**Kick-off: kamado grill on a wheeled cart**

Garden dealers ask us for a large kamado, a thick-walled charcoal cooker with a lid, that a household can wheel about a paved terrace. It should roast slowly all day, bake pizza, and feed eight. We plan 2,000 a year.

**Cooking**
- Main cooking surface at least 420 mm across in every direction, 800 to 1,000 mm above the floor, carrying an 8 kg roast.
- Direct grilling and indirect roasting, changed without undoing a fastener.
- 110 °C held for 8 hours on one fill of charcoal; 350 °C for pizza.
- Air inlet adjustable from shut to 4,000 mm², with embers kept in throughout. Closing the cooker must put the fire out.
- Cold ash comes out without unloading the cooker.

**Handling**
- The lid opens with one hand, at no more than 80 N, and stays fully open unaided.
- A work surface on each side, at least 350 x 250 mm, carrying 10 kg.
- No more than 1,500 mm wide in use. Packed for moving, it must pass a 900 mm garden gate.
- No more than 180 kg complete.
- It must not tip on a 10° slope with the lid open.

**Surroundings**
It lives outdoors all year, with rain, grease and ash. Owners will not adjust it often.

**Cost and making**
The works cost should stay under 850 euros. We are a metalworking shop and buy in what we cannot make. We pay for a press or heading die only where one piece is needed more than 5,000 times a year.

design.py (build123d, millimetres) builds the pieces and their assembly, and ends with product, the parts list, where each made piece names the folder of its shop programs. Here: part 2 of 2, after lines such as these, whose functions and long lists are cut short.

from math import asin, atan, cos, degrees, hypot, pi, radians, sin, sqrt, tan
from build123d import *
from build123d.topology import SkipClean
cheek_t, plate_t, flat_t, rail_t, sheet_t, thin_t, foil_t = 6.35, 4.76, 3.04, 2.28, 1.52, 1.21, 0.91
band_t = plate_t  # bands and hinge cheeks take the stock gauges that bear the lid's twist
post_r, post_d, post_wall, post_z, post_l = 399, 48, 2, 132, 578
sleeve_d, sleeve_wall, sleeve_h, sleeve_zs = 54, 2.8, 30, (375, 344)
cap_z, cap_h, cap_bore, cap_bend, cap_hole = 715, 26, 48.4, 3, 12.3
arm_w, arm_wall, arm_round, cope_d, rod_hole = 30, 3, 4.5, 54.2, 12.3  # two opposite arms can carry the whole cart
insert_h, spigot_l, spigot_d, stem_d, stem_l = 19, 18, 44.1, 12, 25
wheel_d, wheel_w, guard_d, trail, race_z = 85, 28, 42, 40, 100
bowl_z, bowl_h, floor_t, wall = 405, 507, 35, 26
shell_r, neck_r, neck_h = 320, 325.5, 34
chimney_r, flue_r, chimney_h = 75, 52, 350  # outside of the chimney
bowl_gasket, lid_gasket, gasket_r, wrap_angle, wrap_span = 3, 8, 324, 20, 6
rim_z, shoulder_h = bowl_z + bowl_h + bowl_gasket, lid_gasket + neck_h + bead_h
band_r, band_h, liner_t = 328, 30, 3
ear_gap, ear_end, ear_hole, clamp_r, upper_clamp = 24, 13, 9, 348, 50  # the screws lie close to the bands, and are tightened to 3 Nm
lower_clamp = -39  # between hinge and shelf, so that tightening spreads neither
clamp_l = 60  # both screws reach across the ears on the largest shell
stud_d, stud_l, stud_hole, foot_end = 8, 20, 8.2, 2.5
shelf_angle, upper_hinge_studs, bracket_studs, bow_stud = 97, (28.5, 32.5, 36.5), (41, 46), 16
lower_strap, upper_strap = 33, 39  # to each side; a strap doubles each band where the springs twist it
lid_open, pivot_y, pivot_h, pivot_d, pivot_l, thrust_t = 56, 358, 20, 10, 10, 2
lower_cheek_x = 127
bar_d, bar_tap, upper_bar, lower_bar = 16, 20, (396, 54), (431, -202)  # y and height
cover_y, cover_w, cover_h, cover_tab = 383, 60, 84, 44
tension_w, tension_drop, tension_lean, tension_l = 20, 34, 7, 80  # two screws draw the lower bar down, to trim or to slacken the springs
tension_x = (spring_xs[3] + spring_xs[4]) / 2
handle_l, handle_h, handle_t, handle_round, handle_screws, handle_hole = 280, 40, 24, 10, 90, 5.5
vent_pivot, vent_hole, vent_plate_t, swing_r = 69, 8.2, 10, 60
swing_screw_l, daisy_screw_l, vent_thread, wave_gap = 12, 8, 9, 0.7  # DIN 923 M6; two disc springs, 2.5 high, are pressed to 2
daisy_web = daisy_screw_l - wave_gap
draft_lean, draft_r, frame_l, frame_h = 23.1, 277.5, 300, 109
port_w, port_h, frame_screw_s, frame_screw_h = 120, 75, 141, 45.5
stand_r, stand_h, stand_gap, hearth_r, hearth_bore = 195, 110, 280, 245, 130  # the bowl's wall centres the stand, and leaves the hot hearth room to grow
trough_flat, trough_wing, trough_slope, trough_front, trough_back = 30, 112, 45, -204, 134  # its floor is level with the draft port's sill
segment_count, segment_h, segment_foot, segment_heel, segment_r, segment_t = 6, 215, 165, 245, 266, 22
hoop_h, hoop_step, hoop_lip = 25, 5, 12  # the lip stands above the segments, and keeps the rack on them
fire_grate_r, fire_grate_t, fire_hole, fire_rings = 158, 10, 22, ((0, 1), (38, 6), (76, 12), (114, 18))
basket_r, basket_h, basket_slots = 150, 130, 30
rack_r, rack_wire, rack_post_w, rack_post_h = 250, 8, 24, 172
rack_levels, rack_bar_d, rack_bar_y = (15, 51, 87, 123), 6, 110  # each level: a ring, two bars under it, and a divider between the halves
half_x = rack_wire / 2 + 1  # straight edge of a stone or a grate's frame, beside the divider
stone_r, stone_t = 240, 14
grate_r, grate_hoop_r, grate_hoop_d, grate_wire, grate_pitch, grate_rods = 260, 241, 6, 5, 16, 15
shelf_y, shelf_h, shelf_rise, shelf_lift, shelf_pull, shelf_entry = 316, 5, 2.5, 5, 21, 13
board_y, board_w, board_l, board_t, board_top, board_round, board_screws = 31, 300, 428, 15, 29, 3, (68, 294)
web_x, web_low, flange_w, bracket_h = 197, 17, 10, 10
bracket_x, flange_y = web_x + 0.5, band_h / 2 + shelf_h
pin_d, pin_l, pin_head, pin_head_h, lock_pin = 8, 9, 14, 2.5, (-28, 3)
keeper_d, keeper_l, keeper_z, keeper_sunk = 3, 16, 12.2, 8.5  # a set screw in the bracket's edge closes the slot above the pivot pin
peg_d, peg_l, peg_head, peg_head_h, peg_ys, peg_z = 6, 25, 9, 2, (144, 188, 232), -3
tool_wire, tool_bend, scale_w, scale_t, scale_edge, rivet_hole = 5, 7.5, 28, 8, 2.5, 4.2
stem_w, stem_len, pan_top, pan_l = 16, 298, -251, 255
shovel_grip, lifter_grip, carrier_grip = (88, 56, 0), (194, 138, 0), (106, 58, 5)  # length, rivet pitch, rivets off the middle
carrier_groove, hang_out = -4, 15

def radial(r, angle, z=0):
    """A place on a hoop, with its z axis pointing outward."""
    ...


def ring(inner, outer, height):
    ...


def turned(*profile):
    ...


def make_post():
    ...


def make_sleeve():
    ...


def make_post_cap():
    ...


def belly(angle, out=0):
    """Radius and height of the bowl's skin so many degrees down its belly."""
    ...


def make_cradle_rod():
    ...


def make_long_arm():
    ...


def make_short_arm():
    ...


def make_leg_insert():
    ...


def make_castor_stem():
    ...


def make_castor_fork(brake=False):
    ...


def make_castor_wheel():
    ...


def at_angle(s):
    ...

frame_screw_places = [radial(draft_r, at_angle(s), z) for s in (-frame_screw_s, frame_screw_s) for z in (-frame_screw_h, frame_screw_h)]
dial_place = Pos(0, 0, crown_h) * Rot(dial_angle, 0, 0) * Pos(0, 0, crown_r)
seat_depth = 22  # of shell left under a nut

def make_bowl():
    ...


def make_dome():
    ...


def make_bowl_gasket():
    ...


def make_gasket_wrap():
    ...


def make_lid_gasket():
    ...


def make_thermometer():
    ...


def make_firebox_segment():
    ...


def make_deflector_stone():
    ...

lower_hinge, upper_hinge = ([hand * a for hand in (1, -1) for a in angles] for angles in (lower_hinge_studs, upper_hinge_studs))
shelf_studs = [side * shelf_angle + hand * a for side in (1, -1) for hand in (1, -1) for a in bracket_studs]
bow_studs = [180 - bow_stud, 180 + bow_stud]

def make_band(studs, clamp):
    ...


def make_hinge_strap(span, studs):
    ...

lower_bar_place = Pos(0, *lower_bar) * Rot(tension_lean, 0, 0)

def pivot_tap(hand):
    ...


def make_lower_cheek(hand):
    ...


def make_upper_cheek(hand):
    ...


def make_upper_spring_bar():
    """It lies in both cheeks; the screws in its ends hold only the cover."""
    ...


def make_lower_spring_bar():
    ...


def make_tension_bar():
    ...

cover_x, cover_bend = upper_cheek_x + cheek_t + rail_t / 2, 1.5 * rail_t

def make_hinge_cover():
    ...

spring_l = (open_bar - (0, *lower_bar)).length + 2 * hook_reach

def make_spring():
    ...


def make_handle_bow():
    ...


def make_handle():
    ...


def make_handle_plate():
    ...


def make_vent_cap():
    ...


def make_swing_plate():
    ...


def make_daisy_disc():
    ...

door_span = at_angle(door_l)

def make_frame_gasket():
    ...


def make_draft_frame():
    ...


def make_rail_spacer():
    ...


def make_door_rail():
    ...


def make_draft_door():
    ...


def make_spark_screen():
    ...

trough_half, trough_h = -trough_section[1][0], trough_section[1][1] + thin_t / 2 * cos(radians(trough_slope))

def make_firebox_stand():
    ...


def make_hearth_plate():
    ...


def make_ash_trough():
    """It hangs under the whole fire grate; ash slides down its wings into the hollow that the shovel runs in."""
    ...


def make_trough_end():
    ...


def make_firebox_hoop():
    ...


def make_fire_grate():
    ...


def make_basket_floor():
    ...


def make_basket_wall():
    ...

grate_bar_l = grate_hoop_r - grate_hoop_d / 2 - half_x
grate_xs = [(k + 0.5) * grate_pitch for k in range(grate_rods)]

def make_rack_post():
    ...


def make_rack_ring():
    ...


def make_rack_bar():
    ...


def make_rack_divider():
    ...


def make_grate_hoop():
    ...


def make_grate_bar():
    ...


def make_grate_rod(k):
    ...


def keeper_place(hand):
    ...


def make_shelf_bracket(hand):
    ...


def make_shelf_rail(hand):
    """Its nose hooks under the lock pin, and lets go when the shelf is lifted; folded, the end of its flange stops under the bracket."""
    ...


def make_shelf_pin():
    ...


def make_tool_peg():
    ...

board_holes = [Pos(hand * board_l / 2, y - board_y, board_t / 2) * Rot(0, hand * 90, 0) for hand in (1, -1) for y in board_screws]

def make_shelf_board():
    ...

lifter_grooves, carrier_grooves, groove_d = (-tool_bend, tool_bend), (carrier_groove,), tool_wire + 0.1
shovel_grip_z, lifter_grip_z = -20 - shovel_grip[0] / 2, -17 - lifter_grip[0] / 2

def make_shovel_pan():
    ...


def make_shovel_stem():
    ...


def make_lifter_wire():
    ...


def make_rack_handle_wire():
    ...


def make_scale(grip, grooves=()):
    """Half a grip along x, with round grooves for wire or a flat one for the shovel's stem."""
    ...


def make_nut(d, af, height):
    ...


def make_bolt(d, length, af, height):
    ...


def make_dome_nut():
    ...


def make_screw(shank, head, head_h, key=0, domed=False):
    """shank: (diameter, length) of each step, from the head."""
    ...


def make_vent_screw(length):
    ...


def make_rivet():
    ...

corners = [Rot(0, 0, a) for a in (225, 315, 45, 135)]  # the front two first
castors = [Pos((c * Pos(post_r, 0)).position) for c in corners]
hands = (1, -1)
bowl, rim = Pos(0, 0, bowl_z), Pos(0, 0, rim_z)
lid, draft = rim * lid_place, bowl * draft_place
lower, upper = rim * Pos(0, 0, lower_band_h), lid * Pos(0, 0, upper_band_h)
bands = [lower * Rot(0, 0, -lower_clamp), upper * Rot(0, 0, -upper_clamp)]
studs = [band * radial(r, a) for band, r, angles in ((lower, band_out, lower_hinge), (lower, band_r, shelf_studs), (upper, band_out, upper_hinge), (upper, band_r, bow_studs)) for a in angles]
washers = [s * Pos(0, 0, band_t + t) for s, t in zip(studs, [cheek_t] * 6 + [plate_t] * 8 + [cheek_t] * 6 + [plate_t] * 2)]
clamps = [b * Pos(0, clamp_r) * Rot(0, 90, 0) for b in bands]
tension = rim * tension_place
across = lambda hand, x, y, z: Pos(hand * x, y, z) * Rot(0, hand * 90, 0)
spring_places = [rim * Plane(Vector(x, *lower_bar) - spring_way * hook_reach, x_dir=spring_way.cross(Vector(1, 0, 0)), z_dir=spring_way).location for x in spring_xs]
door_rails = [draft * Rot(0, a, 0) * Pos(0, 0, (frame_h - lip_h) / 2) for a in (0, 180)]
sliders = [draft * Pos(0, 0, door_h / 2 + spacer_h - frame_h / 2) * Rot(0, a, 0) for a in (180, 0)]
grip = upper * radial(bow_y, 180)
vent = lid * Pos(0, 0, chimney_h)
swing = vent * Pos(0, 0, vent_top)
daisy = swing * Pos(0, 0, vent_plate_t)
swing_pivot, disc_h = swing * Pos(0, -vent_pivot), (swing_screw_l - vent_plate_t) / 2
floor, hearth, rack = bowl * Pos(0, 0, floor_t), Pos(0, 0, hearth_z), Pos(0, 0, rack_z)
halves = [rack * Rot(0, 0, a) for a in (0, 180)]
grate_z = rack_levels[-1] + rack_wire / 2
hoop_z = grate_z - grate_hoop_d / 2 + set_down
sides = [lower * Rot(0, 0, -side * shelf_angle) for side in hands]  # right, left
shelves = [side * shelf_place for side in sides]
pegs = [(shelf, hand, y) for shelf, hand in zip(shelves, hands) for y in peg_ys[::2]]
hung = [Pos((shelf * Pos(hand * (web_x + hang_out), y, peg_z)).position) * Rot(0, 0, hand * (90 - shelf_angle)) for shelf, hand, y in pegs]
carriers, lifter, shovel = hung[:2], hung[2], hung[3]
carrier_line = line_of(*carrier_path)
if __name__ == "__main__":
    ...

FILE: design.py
    grip_at = lambda at, way: Plane(at, x_dir=way, z_dir=(0, 1, 0)).location
    grips = [(c * grip_at(carrier_line @ 0.5, carrier_line % 0.5) * Pos(0, -carrier_groove), carrier_grip) for c in carriers]
    grips += [(lifter * grip_at((0, 0, lifter_grip_z), (0, 0, -1)), lifter_grip), (shovel * grip_at((0, 0, shovel_grip_z), (0, 0, -1)), shovel_grip)]
    scales = lambda grips, scale: [place * Rot(0, a, 0) * scale for place, _ in grips for a in (0, 180)]
    rods = lambda k: [half * Pos(grate_xs[k], 0, grate_z + grate_wire / 2) * Rot(90, 0, 0) * make_grate_rod(k) for half in halves]
    copies = lambda piece, places: [place * piece for place in places]
    nut_m8, button_m5 = make_nut(8, 13, 6.8), make_screw([(5, 30)], 9.5, 2.75, 3, True)

    assembly = Compound(children=[
        corners[0] * Pos(0, 0, bowl_z - arm_w / 2) * make_long_arm(),  # Long arm-1
        *copies(make_short_arm(), [c * Pos(0, 0, bowl_z - arm_w / 2) for c in corners[1::2]]),  # Short arm
        *copies(make_sleeve(), [c * Pos(post_r, 0, z) for z in sleeve_zs for c in corners]),  # Sleeve
        *copies(make_post(), [c * Pos(post_r, 0, post_z) for c in corners]),  # Post
        *copies(make_post_cap(), [c * Pos(post_r, 0, cap_z) for c in corners]),  # Post cap
        *copies(make_cradle_rod(), [c * Pos(post_r, 0, cap_z) for c in corners]),  # Cradle rod
        *copies(make_leg_insert(), [c * Pos(0, 0, post_z) for c in castors]),  # Leg insert
        *copies(make_castor_stem(), castors),  # Castor stem
        *copies(make_castor_fork(brake=True), castors[:2]),  # Castor fork with brake
        *copies(make_castor_fork(), castors[2:]),  # Castor fork
        *copies(make_castor_wheel(), [c * Pos(-trail, 0, wheel_d / 2) * Rot(90, 0, 0) for c in castors]),  # Castor wheel
        bowl * make_bowl(),  # Bowl-1
        bowl * Pos(0, 0, bowl_h) * make_bowl_gasket(),  # Bowl gasket-1
        lid * make_dome(),  # Dome-1
        lid * make_lid_gasket(),  # Lid gasket-1
        *copies(make_gasket_wrap(), [lid * Rot(0, 0, hand * wrap_angle) for hand in hands]),  # Gasket wrap
        *copies(ring(neck_r, neck_r + liner_t, band_h), [b * Pos(0, 0, -band_h / 2) for b in bands]),  # Band liner
        bands[0] * make_band(shelf_studs, lower_clamp),  # Lower band-1
        bands[1] * make_band(bow_studs, upper_clamp),  # Upper band-1
        lower * make_hinge_strap(lower_strap, lower_hinge),  # Lower hinge strap-1
        upper * make_hinge_strap(upper_strap, upper_hinge),  # Upper hinge strap-1
        clamps[0] * Pos(0, 0, ear_gap / 2 + band_t) * make_bolt(8, clamp_l, 13, 5.3),  # Clamp bolt-1
        clamps[1] * Pos(0, 0, ear_gap / 2 + band_t) * make_screw([(8, clamp_l)], 13, 8, 6),  # Clamp screw-1
        *copies(nut_m8, [c * Rot(180, 0, 0) * Pos(0, 0, ear_gap / 2 + band_t) for c in clamps]),  # Clamp nut
        *copies(turned((0, 0), (stud_d / 2, 0), (stud_d / 2, stud_l), (0, stud_l)), studs),  # Stud
        *copies(ring(4.2, 8, 1.6), washers),  # Washer
        *copies(make_dome_nut(), [w * Pos(0, 0, 1.6) for w in washers]),  # Dome nut
        lower * make_lower_cheek(1),  # Lower cheek right-1
        lower * make_lower_cheek(-1),  # Lower cheek left-1
        upper * make_upper_cheek(1),  # Upper cheek right-1
        upper * make_upper_cheek(-1),  # Upper cheek left-1
        rim * lower_bar_place * make_lower_spring_bar(),  # Lower spring bar-1
        lid * Pos(0, *upper_bar) * make_upper_spring_bar(),  # Upper spring bar-1
        tension * make_tension_bar(),  # Tension bar-1
        *copies(make_bolt(8, tension_l, 13, 5.3), [tension * Pos(h * tension_x, 0, -tension_w / 2) * Rot(180, 0, 0) for h in hands]),  # Tension screw
        *copies(nut_m8, [tension * Pos(h * tension_x, 0, tension_w / 2) for h in hands]),  # Tension nut
        lid * Pos(0, cover_y, cover_h) * Rot(90, 0, 0) * make_hinge_cover(),  # Hinge cover-1
        *copies(make_screw([(8, 20)], 14, 4.4, 5, True), [tension * across(h, lower_cheek_x + cheek_t, 0, 0) for h in hands] + [lid * across(h, cover_x + rail_t / 2, *upper_bar) for h in hands]),  # Bar screw
        *copies(make_screw([(pivot_d, pivot_l), (8, pivot_l + 13)], 16, 7, 5), [lower * pivot_tap(h) * Pos(0, 0, pivot_l) for h in hands]),  # Pivot screw
        *copies(ring(5.1, 10, thrust_t), [lower * pivot_tap(h) for h in hands]),  # Thrust washer
        *copies(make_nut(8, 13, 4), [rim * across(-h, -lower_cheek_x, pivot_y, pivot_h) for h in hands]),  # Pivot nut
        *copies(make_spring(), spring_places),  # Spring
        upper * Rot(0, 0, 180) * make_handle_bow(),  # Handle bow-1
        grip * make_handle(),  # Handle-1
        grip * Pos(0, 0, handle_t) * make_handle_plate(),  # Handle plate-1
        *copies(button_m5, [grip * Pos(h * handle_screws / 2, 0, handle_t + thin_t) for h in hands]),  # Handle screw
        lid * dial_place * make_thermometer(),  # Thermometer-1
        lid * dial_place * Pos(0, 0, -seat_depth) * Rot(180, 0, 0) * nut_m8,  # Thermometer nut-1
        vent * Pos(0, 0, -band_h - 3) * ring(chimney_r, chimney_r + liner_t, band_h),  # Chimney liner-1
        vent * make_vent_cap(),  # Vent cap-1
        swing * make_swing_plate(),  # Swing plate-1
        daisy * make_daisy_disc(),  # Daisy disc-1
        *copies(ring(4.1, 8, disc_h), [swing_pivot * Pos(0, 0, vent_plate_t + k * disc_h) for k in (0, 1)]),  # Disc spring
        swing_pivot * Pos(0, 0, swing_screw_l) * make_vent_screw(swing_screw_l),  # Swing screw-1
        daisy * Pos(0, 0, daisy_web + 0.1) * ring(4.2, 8, 0.5),  # Wave washer-1
        daisy * Pos(0, 0, daisy_screw_l) * make_vent_screw(daisy_screw_l),  # Daisy screw-1
        draft * make_frame_gasket(),  # Frame gasket-1
        draft * make_draft_frame(),  # Draft frame-1
        *copies(make_rail_spacer(), door_rails),  # Rail spacer
        *copies(make_door_rail(), door_rails),  # Door rail
        *copies(make_spark_screen(), sliders),  # Spark screen
        *copies(make_draft_door(), sliders),  # Draft door
        *copies(button_m5, [draft * p * Pos(0, 0, thin_t) for p in frame_screw_places]),  # Frame screw
        *copies(ring(2.65, 5, 1), [draft * p * Pos(0, 0, -seat_depth - 1) for p in frame_screw_places]),  # Frame washer
        *copies(make_nut(5, 8, 4.7), [draft * p * Pos(0, 0, -seat_depth - 1) * Rot(180, 0, 0) for p in frame_screw_places]),  # Frame nut
        floor * Pos(0, (trough_front + trough_back) / 2, stand_h - trough_h) * Rot(90, 0, 0) * make_ash_trough(),  # Ash trough-1
        floor * Pos(0, trough_back + thin_t, stand_h) * Rot(90, 0, 0) * make_trough_end(),  # Trough end-1
        floor * Pos(0, 0, stand_h / 2) * make_firebox_stand(),  # Firebox stand-1
        floor * Pos(0, 0, stand_h) * make_hearth_plate(),  # Hearth plate-1
        *copies(make_firebox_segment(), [hearth * Rot(0, 0, k * 360 / segment_count) for k in range(segment_count)]),  # Firebox segment
        rack * Pos(0, 0, (hoop_lip - hoop_h) / 2) * make_firebox_hoop(),  # Firebox hoop-1
        hearth * make_fire_grate(),  # Fire grate-1
        hearth * Pos(0, 0, fire_grate_t + basket_h / 2) * make_basket_wall(),  # Basket wall-1
        hearth * Pos(0, 0, fire_grate_t + 6) * make_basket_floor(),  # Basket floor-1
        *copies(make_rack_post(), [rack * c * Pos(rack_r + rack_wire / 2, 0) * Plane.YZ.location for c in corners]),  # Rack post
        *copies(make_rack_ring(), [rack * Pos(0, 0, z) for z in rack_levels]),  # Rack ring
        *copies(make_rack_bar(), [rack * across(1, 0, h * rack_bar_y, z - (rack_wire + rack_bar_d) / 2) for z in rack_levels for h in hands]),  # Rack bar
        *copies(make_rack_divider(), [rack * Pos(0, 0, z) * Rot(90, 0, 0) for z in rack_levels]),  # Rack divider
        *copies(make_deflector_stone(), [half * Pos(0, 0, rack_levels[0] - rack_wire / 2) for half in halves]),  # Deflector stone
        *copies(make_grate_hoop(), [half * Pos(0, 0, hoop_z) for half in halves]),  # Grate hoop
        *copies(make_grate_bar(), [half * across(1, half_x + grate_bar_l / 2, 0, hoop_z) for half in halves]),  # Grate bar
        *rods(0),  # Grate rod A
        *rods(1),  # Grate rod B
        *rods(2),  # Grate rod C
        *rods(3),  # Grate rod D
        *rods(4),  # Grate rod E
        *rods(5),  # Grate rod F
        *rods(6),  # Grate rod G
        *rods(7),  # Grate rod H
        *rods(8),  # Grate rod I
        *rods(9),  # Grate rod J
        *rods(10),  # Grate rod K
        *rods(11),  # Grate rod L
        *rods(12),  # Grate rod M
        *rods(13),  # Grate rod N
        *rods(14),  # Grate rod O
        *copies(make_shelf_bracket(1), sides),  # Shelf bracket right
        *copies(make_shelf_bracket(-1), sides),  # Shelf bracket left
        *copies(make_shelf_rail(1), shelves),  # Shelf rail right
        *copies(make_shelf_rail(-1), shelves),  # Shelf rail left

        *copies(make_shelf_pin(), [s * across(h, bracket_x + plate_t + play, *at) for at, play in (((0, 0), 0.5), (lock_pin, 0)) for s in shelves for h in hands]),  # Shelf pin
        *copies(turned((0, -keeper_l), (keeper_d / 2, -keeper_l), (keeper_d / 2, 0), (0, 0)), [s * keeper_place(h) * Pos(0, 0, -keeper_sunk) for s in sides for h in hands]),  # Shelf keeper
        *copies(make_tool_peg(), [s * across(h, web_x - rail_t + peg_l, y, peg_z) for s, h, y in pegs]),  # Tool peg
        *copies(make_shelf_board(), [s * Pos(0, board_y, board_top - board_t) for s in shelves]),  # Shelf board
        *copies(make_screw([(4.2, 25)], 8, 3.2, 2.5, True), [s * Pos(0, board_y, board_top - board_t) * p * Pos(0, 0, rail_t) for s in shelves for p in board_holes]),  # Board screw
        *copies(make_rack_handle_wire(), carriers),  # Rack handle wire
        *scales(grips[:2], make_scale(carrier_grip, carrier_grooves)),  # Rack handle scale
        lifter * make_lifter_wire(),  # Lifter wire-1
        *scales(grips[2:3], make_scale(lifter_grip, lifter_grooves)),  # Lifter scale
        shovel * Pos(0, flat_t / 2) * Rot(90, 0, 0) * make_shovel_stem(),  # Shovel stem-1
        shovel * Pos(0, -flat_t / 2, pan_top - pan_l / 2) * Rot(0, 0, 180) * make_shovel_pan(),  # Shovel pan-1
        *scales(grips[3:], make_scale(shovel_grip)),  # Shovel scale
        *copies(make_rivet(), [place * Pos(h * pitch / 2, aside, scale_t) for place, (_, pitch, aside) in grips for h in hands]),  # Rivet
    ])

    def made(material, finish, *names):
        return {n: {"folder": n.lower().replace(" ", "_"), "material": material, "finish": finish} for n in names}

    def bought(name, finish, material, grams, **more):
        return {"bought": name, "finish": finish, "material": material, "grams": grams, **more}

    def all_of(name, count, first=1):
        return [f"{name}-{k}" for k in range(first, first + count)]

    def thread(male, d, pitch, a, b):
        return [{"male": male, "d": d, "pitch": pitch, "from": [0, 0, a], "to": [0, 0, b]}]

    def joined(how, ones, others):
        return [[a, b, how] for a, b in zip(ones, others * len(ones))]

    def at(place):
        return list(place.position)

    def way(place, x=0, y=0, z=1):
        return list((place * Pos(x, y, z)).position - place.position)

    def put(names, direction, travel):
        return {"put": [names] if isinstance(names, str) else names, "from": list(direction), "travel": travel}

    def each(names, places, travel, z=1):
        return [put(n, way(p, z=z), travel) for n, p in zip(names, places)]

    def group(name, first, *steps):
        return {"group": name, "steps": [{"put": [first]}, *steps]}

    def nutted(first, count):
        return each(all_of("Washer", count, first), studs[first - 1:], 20) + each(all_of("Dome nut", count, first), studs[first - 1:], 20)

    def riveted(k, scale, first):
        place = grips[k][0]
        return [put(f"{scale}-{first}", way(place, z=-1), 20), put(f"{scale}-{first + 1}", way(place), 20), put(all_of("Rivet", 2, 2 * k + 1), way(place), 30)]

    up, down, black, steel = (0, 0, 1), (0, 0, -1), "#2a2b2c paint", "stainless steel"
    ceramic, glaze, clay, castor = "ceramic", "#26292b gloss paint", "#c9a35f paint", "swivel castor 85 mm, M12 stem, 120 kg"
    rod_names = [f"Grate rod {chr(65 + k)}" for k in range(grate_rods)]
    hand_names = ("right", "left")
    tools = {"rack handle 1": ["Rack handle wire-1", *all_of("Rack handle scale", 2), *all_of("Rivet", 2)], "rack handle 2": ["Rack handle wire-2", *all_of("Rack handle scale", 2, 3), *all_of("Rivet", 2, 3)],
             "lifter": ["Lifter wire-1", *all_of("Lifter scale", 2), *all_of("Rivet", 2, 5)], "shovel": ["Shovel stem-1", "Shovel pan-1", *all_of("Shovel scale", 2), *all_of("Rivet", 2, 7)]}
    off_peg = [way(h, 0, -1, 0.45) for h in hung]
    forks = all_of("Castor fork with brake", 2) + all_of("Castor fork", 2)
    rails, brackets = ([f"Shelf {what} {hand}-{k}" for k in (1, 2) for hand in hand_names] for what in ("rail", "bracket"))
    door_travel = at_angle(frame_screw_s - 4.75) - door_span
    slides = [(f"{hand} {kind}", f"{piece}-{k + 1}", k) for kind, piece in (("door", "Draft door"), ("screen", "Spark screen")) for k, hand in enumerate(hand_names)]
    fold = -90 - shelf_rise

    product = {
        "name": "Kamado grill on a castor cart",
        "yearly": 2000,
        "pieces": {
            **made("mild steel S235", black, "Long arm", "Short arm", "Sleeve", "Post", "Cradle rod", "Hinge cover", "Handle bow"),
            **made("structural steel S355", black, "Lower band", "Upper band", "Lower hinge strap", "Upper hinge strap", "Tension bar", *(f"{name} {hand}" for name in ("Lower cheek", "Upper cheek", "Shelf bracket", "Shelf rail") for hand in hand_names)),
            **made("steel DC01", black, "Post cap"),
            **made("cold-heading steel C10C", black, "Shelf pin", "Tool peg"),
            **made("free-cutting steel 11SMnPb30", "zinc steel", "Leg insert"),
            **made("alloy steel 42CrMo4", black, "Lower spring bar", "Upper spring bar"),  # from quenched and tempered bar
            **made("spring steel", "zinc steel", "Spring"),
            **made("cast iron", black, "Vent cap", "Swing plate", "Daisy disc"),
            **made("cast iron", "cast iron", "Fire grate"),  # oiled, since no coat lasts in the fire
            **made("stainless steel 304", steel, "Handle plate", "Draft frame", "Rail spacer", "Door rail", "Spark screen", "Draft door", "Ash trough", "Trough end", "Firebox stand", "Hearth plate", "Firebox hoop", "Basket wall", "Basket floor",
                   "Rack post", "Rack ring", "Rack bar", "Rack divider", "Grate hoop", "Grate bar", *rod_names, "Rack handle wire", "Lifter wire", "Shovel stem", "Shovel pan"),
            **made("bamboo", "#c08238 bamboo", "Handle", "Rack handle scale", "Lifter scale", "Shovel scale"),
            **made("bamboo", "#c9a070 bamboo", "Shelf board"),
            "Bowl": bought("fired and glazed ceramic bowl 660", glaze, ceramic, 55000, inside=clay),
            "Dome": bought("fired and glazed ceramic dome 660", glaze, ceramic, 33500, inside=clay),
            "Firebox segment": bought("fired ceramic firebox segment", clay, ceramic, 3050),
            "Deflector stone": bought("half-round ceramic stone 480 x 14", clay, ceramic, 2350),
            "Bowl gasket": bought("self-adhesive glass-fibre felt gasket 30 x 4", "#55504a felt", "felt", 90),
            "Lid gasket": bought("hollow woven glass-fibre gasket 35 x 11", "#77726a felt", "felt", 220),
            "Gasket wrap": bought("glass-fibre end tape 35", "#3c3a37 felt", "felt", 2),
            "Band liner": bought("self-adhesive glass-fibre felt tape 30 x 3", "black felt", "felt", 70),
            "Chimney liner": bought("self-adhesive glass-fibre felt tape 30 x 3, for the chimney", "black felt", "felt", 17),
            "Frame gasket": bought("self-adhesive glass-fibre felt gasket 294 x 105 x 3", "#55504a felt", "felt", 13),
            "Thermometer": bought("bimetal dial thermometer 80 mm, 50 to 450 C, M8 stem", steel, "stainless steel 304", 120, threads=thread(True, 8, 1.25, -4, -32)),
            "Castor stem": bought(castor, "zinc steel", "steel", 150, threads=thread(True, stem_d, 1.75, post_z - insert_h, post_z - insert_h + stem_l)),
            "Castor fork with brake": bought(castor, "zinc steel", "steel", 330),
            "Castor fork": bought(castor, "zinc steel", "steel", 260),
            "Castor wheel": bought(castor, "black plastic", "polyurethane", 130),
            "Pivot screw": bought("shoulder screw ISO 7379 10 x 10, M8", "zinc steel", "steel", 22, threads=thread(True, 8, 1.25, -pivot_l, -pivot_l - 13)),
            **{name: bought(f"slotted shoulder screw DIN 923 M6 x {n}, stainless", steel, "stainless steel 304", 9, threads=thread(True, 6, 1, -n, -n - vent_thread))
               for name, n in (("Swing screw", swing_screw_l), ("Daisy screw", daisy_screw_l))},
            "Disc spring": bought("disc spring DIN 2093 A 16 x 8.2 x 0.9, stainless", steel, "stainless spring steel 301", 1),
            "Thrust washer": bought("bronze thrust washer 10 x 20 x 2", "bronze", "phosphor bronze", 4),
            "Stud": bought(f"weld stud M8 x {stud_l}, stainless", steel, "stainless steel 304", 7, threads=thread(True, stud_d, 1.25, 8, stud_l)),
            "Clamp screw": bought(f"socket cap screw M8 x {clamp_l}, threaded to the head, stainless", steel, "stainless steel 304", 27, threads=thread(True, 8, 1.25, 0, -clamp_l)),
            "Shelf keeper": bought(f"socket set screw M3 x {keeper_l}, stainless", steel, "stainless steel 304", 1, threads=thread(True, keeper_d, 0.5, 0, -keeper_l)),
            **{name: {"bought": size, "finish": steel} for name, size in {
                "Clamp bolt": f"ISO4017 M8x{clamp_l}", "Clamp nut": "ISO4032 M8", "Tension screw": f"ISO4017 M8x{tension_l}", "Tension nut": "ISO4032 M8", "Washer": "ISO7089 M8", "Dome nut": "DIN1587 M8", "Bar screw": "ISO7380 M8x20", "Pivot nut": "ISO4035 M8",
                "Handle screw": "ISO7380 M5x30", "Thermometer nut": "ISO4032 M8", "Wave washer": "DIN137 M8", "Frame screw": "ISO7380 M5x30", "Frame washer": "ISO7089 M5", "Frame nut": "ISO4032 M5",
                "Board screw": "TAPPING 4.2x25", "Rivet": f"RIVET 4x{2 * scale_t}"}.items()}},
        "bodies": {
            "frame": [],  # with trough, firebox, basket, rack, stones and grates, which lift out by hand
            "lid": ["Dome-1", "Lid gasket-1", *all_of("Gasket wrap", 2), "Band liner-2", "Upper band-1", "Upper hinge strap-1", "Clamp screw-1", "Clamp nut-2", *(n for name in ("Stud", "Washer", "Dome nut") for n in all_of(name, 8, 15)),
                    "Upper cheek right-1", "Upper cheek left-1", "Upper spring bar-1", "Hinge cover-1", *all_of("Bar screw", 2, 3), "Handle bow-1", "Handle-1", "Handle plate-1", *all_of("Handle screw", 2),
                    "Thermometer-1", "Thermometer nut-1", "Chimney liner-1", "Vent cap-1", "Swing screw-1", *all_of("Disc spring", 2)],
            "swing plate": ["Swing plate-1", "Daisy screw-1", "Wave washer-1"],
            "daisy": ["Daisy disc-1"],
            **{name: [copy] for name, copy, _ in slides},
            **{f"{hand} shelf": [*rails[2 * k:2 * k + 2], f"Shelf board-{k + 1}", *all_of("Shelf pin", 2, 2 * k + 1), *all_of("Tool peg", 2, 2 * k + 1), *all_of("Board screw", 4, 4 * k + 1)] for k, hand in enumerate(hand_names)},
            **tools,
            **{f"fork {k + 1}": [fork] for k, fork in enumerate(forks)},
            **{f"wheel {k}": [f"Castor wheel-{k}"] for k in (1, 2, 3, 4)}},
        "joins": [
            # MIG welds of the cart
            *joined("weld", all_of("Short arm", 2), ["Long arm-1"]),
            *joined("weld", all_of("Sleeve", 4) + all_of("Cradle rod", 4), ["Long arm-1", "Short arm-1", "Long arm-1", "Short arm-2"]),
            *joined("weld", all_of("Sleeve", 8) + all_of("Post cap", 4), all_of("Post", 4)),
            *joined("weld", all_of("Cradle rod", 4), all_of("Post cap", 4)),
            *joined("press", all_of("Leg insert", 4), all_of("Post", 4)),  # knurled
            *joined("rests", ["Bowl-1"] * 3, ["Long arm-1", "Short arm-1", "Short arm-2"]),
            *joined("glue", ["Bowl gasket-1", "Lid gasket-1", "Band liner-1", "Band liner-2"], ["Bowl-1", "Dome-1"]),
            *joined("glue", all_of("Gasket wrap", 2), ["Lid gasket-1"]),
            *joined("clamp", ["Lower band-1", "Upper band-1"], all_of("Band liner", 2)),
            # before coating, the studs are plug-welded from inside and ground flush, and the straps stitched to the bands
            *joined("weld", all_of("Stud", 22), ["Lower hinge strap-1"] * 6 + ["Lower band-1"] * 8 + ["Upper hinge strap-1"] * 6 + ["Upper band-1"] * 2),
            ["Lower hinge strap-1", "Lower band-1", "weld"], ["Upper hinge strap-1", "Upper band-1", "weld"],
            ["Frame gasket-1", "Draft frame-1", "glue"], ["Chimney liner-1", "Dome-1", "glue"],
            ["Vent cap-1", "Chimney liner-1", "press"],  # pushed over the felt by hand, and pulled off for cleaning
            # short TIG stitches along the rails' outer edges
            *joined("weld", all_of("Rail spacer", 2), ["Draft frame-1"]),
            *joined("weld", all_of("Door rail", 2), all_of("Rail spacer", 2)),
            ["Shovel pan-1", "Shovel stem-1", "weld"],  # spot welds
            # TIG welds
            *joined("weld", ["Firebox stand-1", "Ash trough-1"], ["Hearth plate-1"]), ["Trough end-1", "Ash trough-1", "weld"], ["Basket floor-1", "Basket wall-1", "weld"],
            *joined("weld", all_of("Shelf pin", 8), rails + brackets),
            *joined("weld", all_of("Tool peg", 4), [rails[0], rails[0], rails[3], rails[3]]),
            # resistance welds at the crossings of rack and grates; the grate bars are TIG-welded to their hoops
            *[[ring_name, post, "weld"] for ring_name in all_of("Rack ring", 4) for post in all_of("Rack post", 4)],
            *[[bar, f"Rack {over}-{k + 1}", "weld"] for k in range(4) for bar in all_of("Rack bar", 2, 2 * k + 1) for over in ("ring", "divider")],
            *[[f"{name}-{k}", f"Grate {under}-{k}", "weld"] for name in rod_names for k in (1, 2) for under in ("hoop", "bar")],
            *joined("weld", all_of("Grate bar", 2), all_of("Grate hoop", 2)),
            # laid in loose
            ["Firebox stand-1", "Bowl-1", "rests"],
            *joined("rests", [*all_of("Firebox segment", 6), "Fire grate-1"], ["Hearth plate-1"]),
            *joined("rests", ["Firebox hoop-1"] * 6, all_of("Firebox segment", 6)),
            ["Basket wall-1", "Fire grate-1", "rests"],
            *joined("rests", all_of("Rack post", 4), [f"Firebox segment-{k}" for k in (4, 6, 1, 3)]),
            *[[stone, bar, "rests"] for stone in all_of("Deflector stone", 2) for bar in all_of("Rack bar", 2)],
            *[[f"{name}-{k}", "Rack ring-4", "rests"] for name in rod_names[::7] for k in (1, 2)],
            # the scales are riveted together, and bedded on their wires in epoxy
            *joined("glue", all_of("Rack handle scale", 4), ["Rack handle wire-1"] * 2 + ["Rack handle wire-2"] * 2),
            *joined("glue", all_of("Lifter scale", 2), ["Lifter wire-1"])],
        "joints": [
            # 0 is open and lid_open is shut; the springs outweigh the lid in the last third of its rise and hold it open; its weight holds it shut
            {"name": "lid", "type": "hinge", "on": "frame", "moves": "lid", "at": [0, pivot_y, rim_z + pivot_h], "axis": [1, 0, 0], "range": [0, lid_open]},
            {"name": "swing plate", "type": "hinge", "on": "lid", "moves": "swing plate", "at": at(swing_pivot), "axis": way(lid), "holds_by": ["Disc spring-1", "Swing plate-1"]},
            {"name": "daisy", "type": "hinge", "on": "swing plate", "moves": "daisy", "at": at(daisy), "axis": way(lid), "holds_by": ["Wave washer-1", "Daisy disc-1"]},
            # doors and screens slide in their curved rails, which is a turn about the frame's axis; the screens are opened only for the shovel, and the doors push them shut
            *[{"name": name, "type": "hinge", "on": "frame", "moves": name, "at": at(draft), "axis": way(draft, z=hands[k]), "range": [0, door_travel],
               **({"holds_by": [copy, "Door rail-1"]} if "door" in name else {"holds_by": [f"Draft door-{k + 1}", copy], "after": {f"{hand_names[k]} door": door_travel}})} for name, copy, k in slides],
            # lift, pull, fold; the keepers close the T-slots above the pins; shelf_lift is the lift that frees the barb, not a stop
            *[{"name": f"{hand} shelf", "type": "turn-slide", "on": "frame", "moves": f"{hand} shelf", "at": at(shelf), "axis": way(side, 0, 1, 0), "about": way(side, 1, 0, 0),
               "range": {"slide": [0, shelf_pull], "turn": [fold, shelf_lift]}, "after": {f"{hand} shelf.turn": shelf_lift, f"{hand} shelf.slide": shelf_pull}, "holds_by": [rails[2 * k], f"Shelf pin-{2 * k + 5}"]}
              for k, (hand, side, shelf) in enumerate(zip(hand_names, sides, shelves))],
            # a tool is drawn out along its peg and lifted over the head
            *[{"name": name, "type": "slide", "on": f"{hand_names[k // 2]} shelf", "moves": name, "at": at(hung[k]), "axis": off_peg[k], "range": [0, 200], "loose": True, "after": {"shovel": 200} if name == "lifter" else {}} for k, name in enumerate(tools)],
            *[{"name": f"swivel {k + 1}", "type": "hinge", "on": "frame", "moves": f"fork {k + 1}", "at": at(c * Pos(0, 0, race_z)), "axis": up} for k, c in enumerate(castors)],
            *[{"name": f"wheel {k + 1}", "type": "hinge", "on": f"fork {k + 1}", "moves": f"wheel {k + 1}", "at": at(c * Pos(-trail, 0, wheel_d / 2)), "axis": [0, 1, 0]} for k, c in enumerate(castors)]],
        "stops": [
            {"joint": "lid", "at": 0, "between": ["Upper spring bar-1", "Lower cheek right-1"]},
            {"joint": "lid", "at": lid_open, "between": ["Lid gasket-1", "Bowl gasket-1"]},
            *[{"joint": name, "at": end, "between": [copy, stop]} for name, copy, k in slides for end, stop in ((0, "Rail spacer-2"), (door_travel, f"Frame screw-{2 * k + 1}"))],
            *[{"joint": f"{hand} shelf.slide", "at": end, "between": [f"Shelf pin-{2 * k + 1}", brackets[2 * k]]} for k, hand in enumerate(hand_names) for end in (0, shelf_pull)],
            *[{"joint": f"{hand} shelf.turn", "at": fold, "between": [rails[2 * k], brackets[2 * k]]} for k, hand in enumerate(hand_names)]],
        "springs": [{"copy": f"Spring-{k + 1}", "from": ["frame", at(p)], "to": ["lid", at(p * Pos(0, 0, spring_l))]} for k, p in enumerate(spring_places)],  # the hooks turn on their bars
        "rolls": {"along": [1, 0, 0], "wheels": [[f"wheel {k}", f"Castor wheel-{k}"] for k in (1, 2, 3, 4)]},
        "order": [
            {"put": ["Long arm-1"]},
            *[put(f"Short arm-{k + 1}", way(c, 1, 0, 0), 30) for k, c in enumerate(corners[1::2])],
            *[put(f"Sleeve-{k + 1}", way(c, 1, 0, 0), 30) for k, c in enumerate(corners)],
            put(all_of("Post", 4), up, 320), put(all_of("Sleeve", 4, 5), down, 260), put(all_of("Post cap", 4), up, 30), put(all_of("Cradle rod", 4), up, 30),
            put(all_of("Leg insert", 4), down, 30),
            *[put([f"Castor stem-{k + 1}", fork, f"Castor wheel-{k + 1}"], down, 40) for k, fork in enumerate(forks)],
            group("rails", "Draft frame-1", *[put(all_of(name, 2), way(draft, 0, 1, 0), 20) for name in ("Rail spacer", "Door rail")]),
            group("draft", "@rails", put("Frame gasket-1", way(draft, 0, -1, 0), 60),
                  *[{**put(copy, way(draft, 0, 1, 0), 40), "turn": {"at": at(draft), "axis": way(draft, z=hands[k]), "angle": at_angle(frame_l / 2)}} for _, copy, k in slides[::-1]]),
            group("bowl", "Bowl-1", put("Bowl gasket-1", up, 20), {"put": ["Band liner-1"], "in_place": "wound"}, put("@draft", way(draft, 0, 1, 0), 60),
                  *each(all_of("Frame screw", 4), [draft * p for p in frame_screw_places], 40),
                  *[step for name in ("Frame washer", "Frame nut") for step in each(all_of(name, 4), [draft * p for p in frame_screw_places], 20, -1)]),
            put("@bowl", up, 400),
            group("lower strap", "Lower hinge strap-1", *each(all_of("Stud", 6), studs, 25, -1)),
            group("lower band", "Lower band-1", put("@lower strap", (0, 1, 0), 20), *each(all_of("Stud", 8, 7), studs[6:], 25, -1)),
            put("@lower band", up, 50), put("Clamp bolt-1", way(clamps[0]), 70), put("Clamp nut-1", way(clamps[0], z=-1), 30),
            put("Lower cheek right-1", way(studs[1]), 20), put("Lower cheek left-1", way(studs[4]), 20),
            *[group(f"bracket {k + 1}", name, put(f"Shelf pin-{k + 5}", way(sides[k // 2], hands[k % 2], 0, 0), 20)) for k, name in enumerate(brackets)],
            *[put(f"@bracket {k + 1}", way(sides[k // 2] * radial(0, hands[k % 2] * sum(bracket_studs) / 2)), 20) for k in range(4)],
            *nutted(1, 14),
            group("hearth", "Hearth plate-1", put("Ash trough-1", down, 20), put("Trough end-1", (0, 1, 0), 20), put("Firebox stand-1", down, 120)), put("@hearth", up, 500),
            put("Fire grate-1", up, 420), put(all_of("Firebox segment", 6), up, 420), put("Firebox hoop-1", up, 200),
            group("basket", "Basket wall-1", put("Basket floor-1", down, 20)), put("@basket", up, 420),
            *[group(f"level {k + 1}", f"Rack ring-{k + 1}", put(all_of("Rack bar", 2, 2 * k + 1), down, 20), put(f"Rack divider-{k + 1}", up, 20)) for k in range(4)],
            group("rack", "@level 1", *[put(f"Rack post-{k + 1}", way(c, 1, 0, 0), 20) for k, c in enumerate(corners)], *[put(f"@level {k}", up, rack_post_h) for k in (2, 3, 4)]),
            # the lower levels are loaded from the side, between the posts, and the rack is lifted in whole
            group("loaded rack", "@rack", *[{"put": [f"Deflector stone-{k + 1}"], "path": [[0, 0, stone_t + 1], [-80 * h, 0, 0], [0, -2 * grate_r, 0]]} for k, h in enumerate(hands)]),
            put("@loaded rack", up, 200),
            *[step for k in (1, 2) for step in (group(f"grate {k}", f"Grate hoop-{k}", put(f"Grate bar-{k}", up, 20), put([f"{name}-{k}" for name in rod_names], up, 20)), put(f"@grate {k}", up, 70))],
            group("upper strap", "Upper hinge strap-1", *each(all_of("Stud", 6, 15), studs[14:], 25, -1)),
            group("upper band", "Upper band-1", put("@upper strap", way(lid, 0, 1, 0), 20), *each(all_of("Stud", 2, 21), studs[20:], 25, -1)),
            group("vent", "Vent cap-1", *each(["Swing plate-1", *all_of("Disc spring", 2), "Swing screw-1", "Daisy disc-1", "Wave washer-1", "Daisy screw-1"], [lid] * 7, 30)),
            group("lid", "Dome-1", {"put": ["Band liner-2"], "in_place": "wound"}, put("@upper band", way(lid, z=-1), 50),
                  put("Clamp screw-1", way(clamps[1]), 70), put("Clamp nut-2", way(clamps[1], z=-1), 45),
                  put("Lid gasket-1", way(lid, z=-1), 20), {"put": all_of("Gasket wrap", 2), "in_place": "wound"},
                  put("Upper cheek right-1", way(studs[15]), 20), put("Upper cheek left-1", way(studs[18]), 20), put("Handle bow-1", way(grip), 30), *nutted(15, 8),
                  put("Handle-1", way(grip), 20), put("Handle plate-1", way(grip), 20), put(all_of("Handle screw", 2), way(grip), 40),
                  put("Thermometer-1", way(lid * dial_place), 70), put("Thermometer nut-1", way(lid * dial_place, z=-1), 50),
                  {"put": ["Chimney liner-1"], "in_place": "wound"}, put("@vent", way(lid), 50)),
            put("@lid", up, 120), put(all_of("Thrust washer", 2), (0, -1, 0.5), 25),
            *[put(f"{name}-{k + 1}", (inward * h, 0, 0), 30) for name, inward in (("Pivot screw", 1), ("Pivot nut", -1)) for k, h in enumerate(hands)],
            # with the lid open the springs go in slack; the tension screws then draw them, and are locked by their nuts
            group("springs", "Lower spring bar-1", put(all_of("Spring", 6), (1, 0, 0), 280)),
            put("@springs", (0, 1, 0), 60), put("Upper spring bar-1", (1, 0, 0), 300), put("Tension bar-1", (0, 1, 0), 60),
            put("Hinge cover-1", way(lid), 60), *[put(f"Bar screw-{k + 1}", (h, 0, 0), 30) for k, h in enumerate(2 * hands)],
            put(all_of("Tension nut", 2), way(tension, 0, 1, 0), 30), put(all_of("Tension screw", 2), way(tension, z=-1), tension_l + 10),
            *[step for k, shelf in enumerate(shelves) for step in (
                *[group(rails[2 * k + j], rails[2 * k + j], put([f"Shelf pin-{2 * k + j + 1}", *(all_of("Tool peg", 2, 2 * k + 1) if j == k else [])], way(shelf, h, 0, 0), 30)) for j, h in enumerate(hands)],
                group(f"shelf {k + 1}", f"Shelf board-{k + 1}", *[put(names, way(shelf, h, 0, 0), 30) for j, h in enumerate(hands) for names in (f"@{rails[2 * k + j]}", all_of("Board screw", 2, 4 * k + 2 * j + 1))]),
                {"put": [f"@shelf {k + 1}"], "turn": {"at": at(shelf), "axis": way(shelf, 1, 0, 0), "angle": shelf_lift}, "path": [way(sides[k], 0, shelf_entry, 0), [0, 0, 40]]},
                put(all_of("Shelf keeper", 2, 2 * k + 1), way(sides[k], 0, 1, 0), 40))],
            *[group(f"rack handle {k + 1}", f"Rack handle wire-{k + 1}", *riveted(k, "Rack handle scale", 2 * k + 1)) for k in (0, 1)],
            group("lifter", "Lifter wire-1", *riveted(2, "Lifter scale", 1)),
            group("shovel", "Shovel stem-1", put("Shovel pan-1", way(shovel, 0, -1, 0), 20), *riveted(3, "Shovel scale", 1)),
            *[put(f"@{name}", off_peg[k], 60) for k, name in enumerate(tools)]],
        "show": [
            {"move": {"right door": door_travel, "left door": door_travel}, "seconds": 1},
            {"move": {"lid": lid_open}, "seconds": 1.5},
            {"move": {"daisy": 36, "right door": 3, "left door": 3}, "seconds": 0.8},
            {"move": {"swing plate": 100}, "seconds": 0.7},
            {"move": {"swing plate": 0, "daisy": 0}, "seconds": 0.6},
            {"move": {"lid": 0, "right door": 0, "left door": 0}, "seconds": 1.5}],

        "carries": [{"on": ["Shelf board-1"], "newtons": 100}, {"on": ["Shelf board-2"], "newtons": 100}],
        "spec": {"size": [1340, None, None], "grams": 171000, "use": "outdoor",
                 "flows": [{"of": "air", "bar": 0, "in": at(bowl * Pos(0, trough_front, belly(draft_lean)[1])), "out": at(rim * Pos(0, 0, chimney_h - wall)), "bore": 40,
                            "open": {"lid": lid_open, "right door": door_travel, "left door": door_travel, "swing plate": 100}}]}}
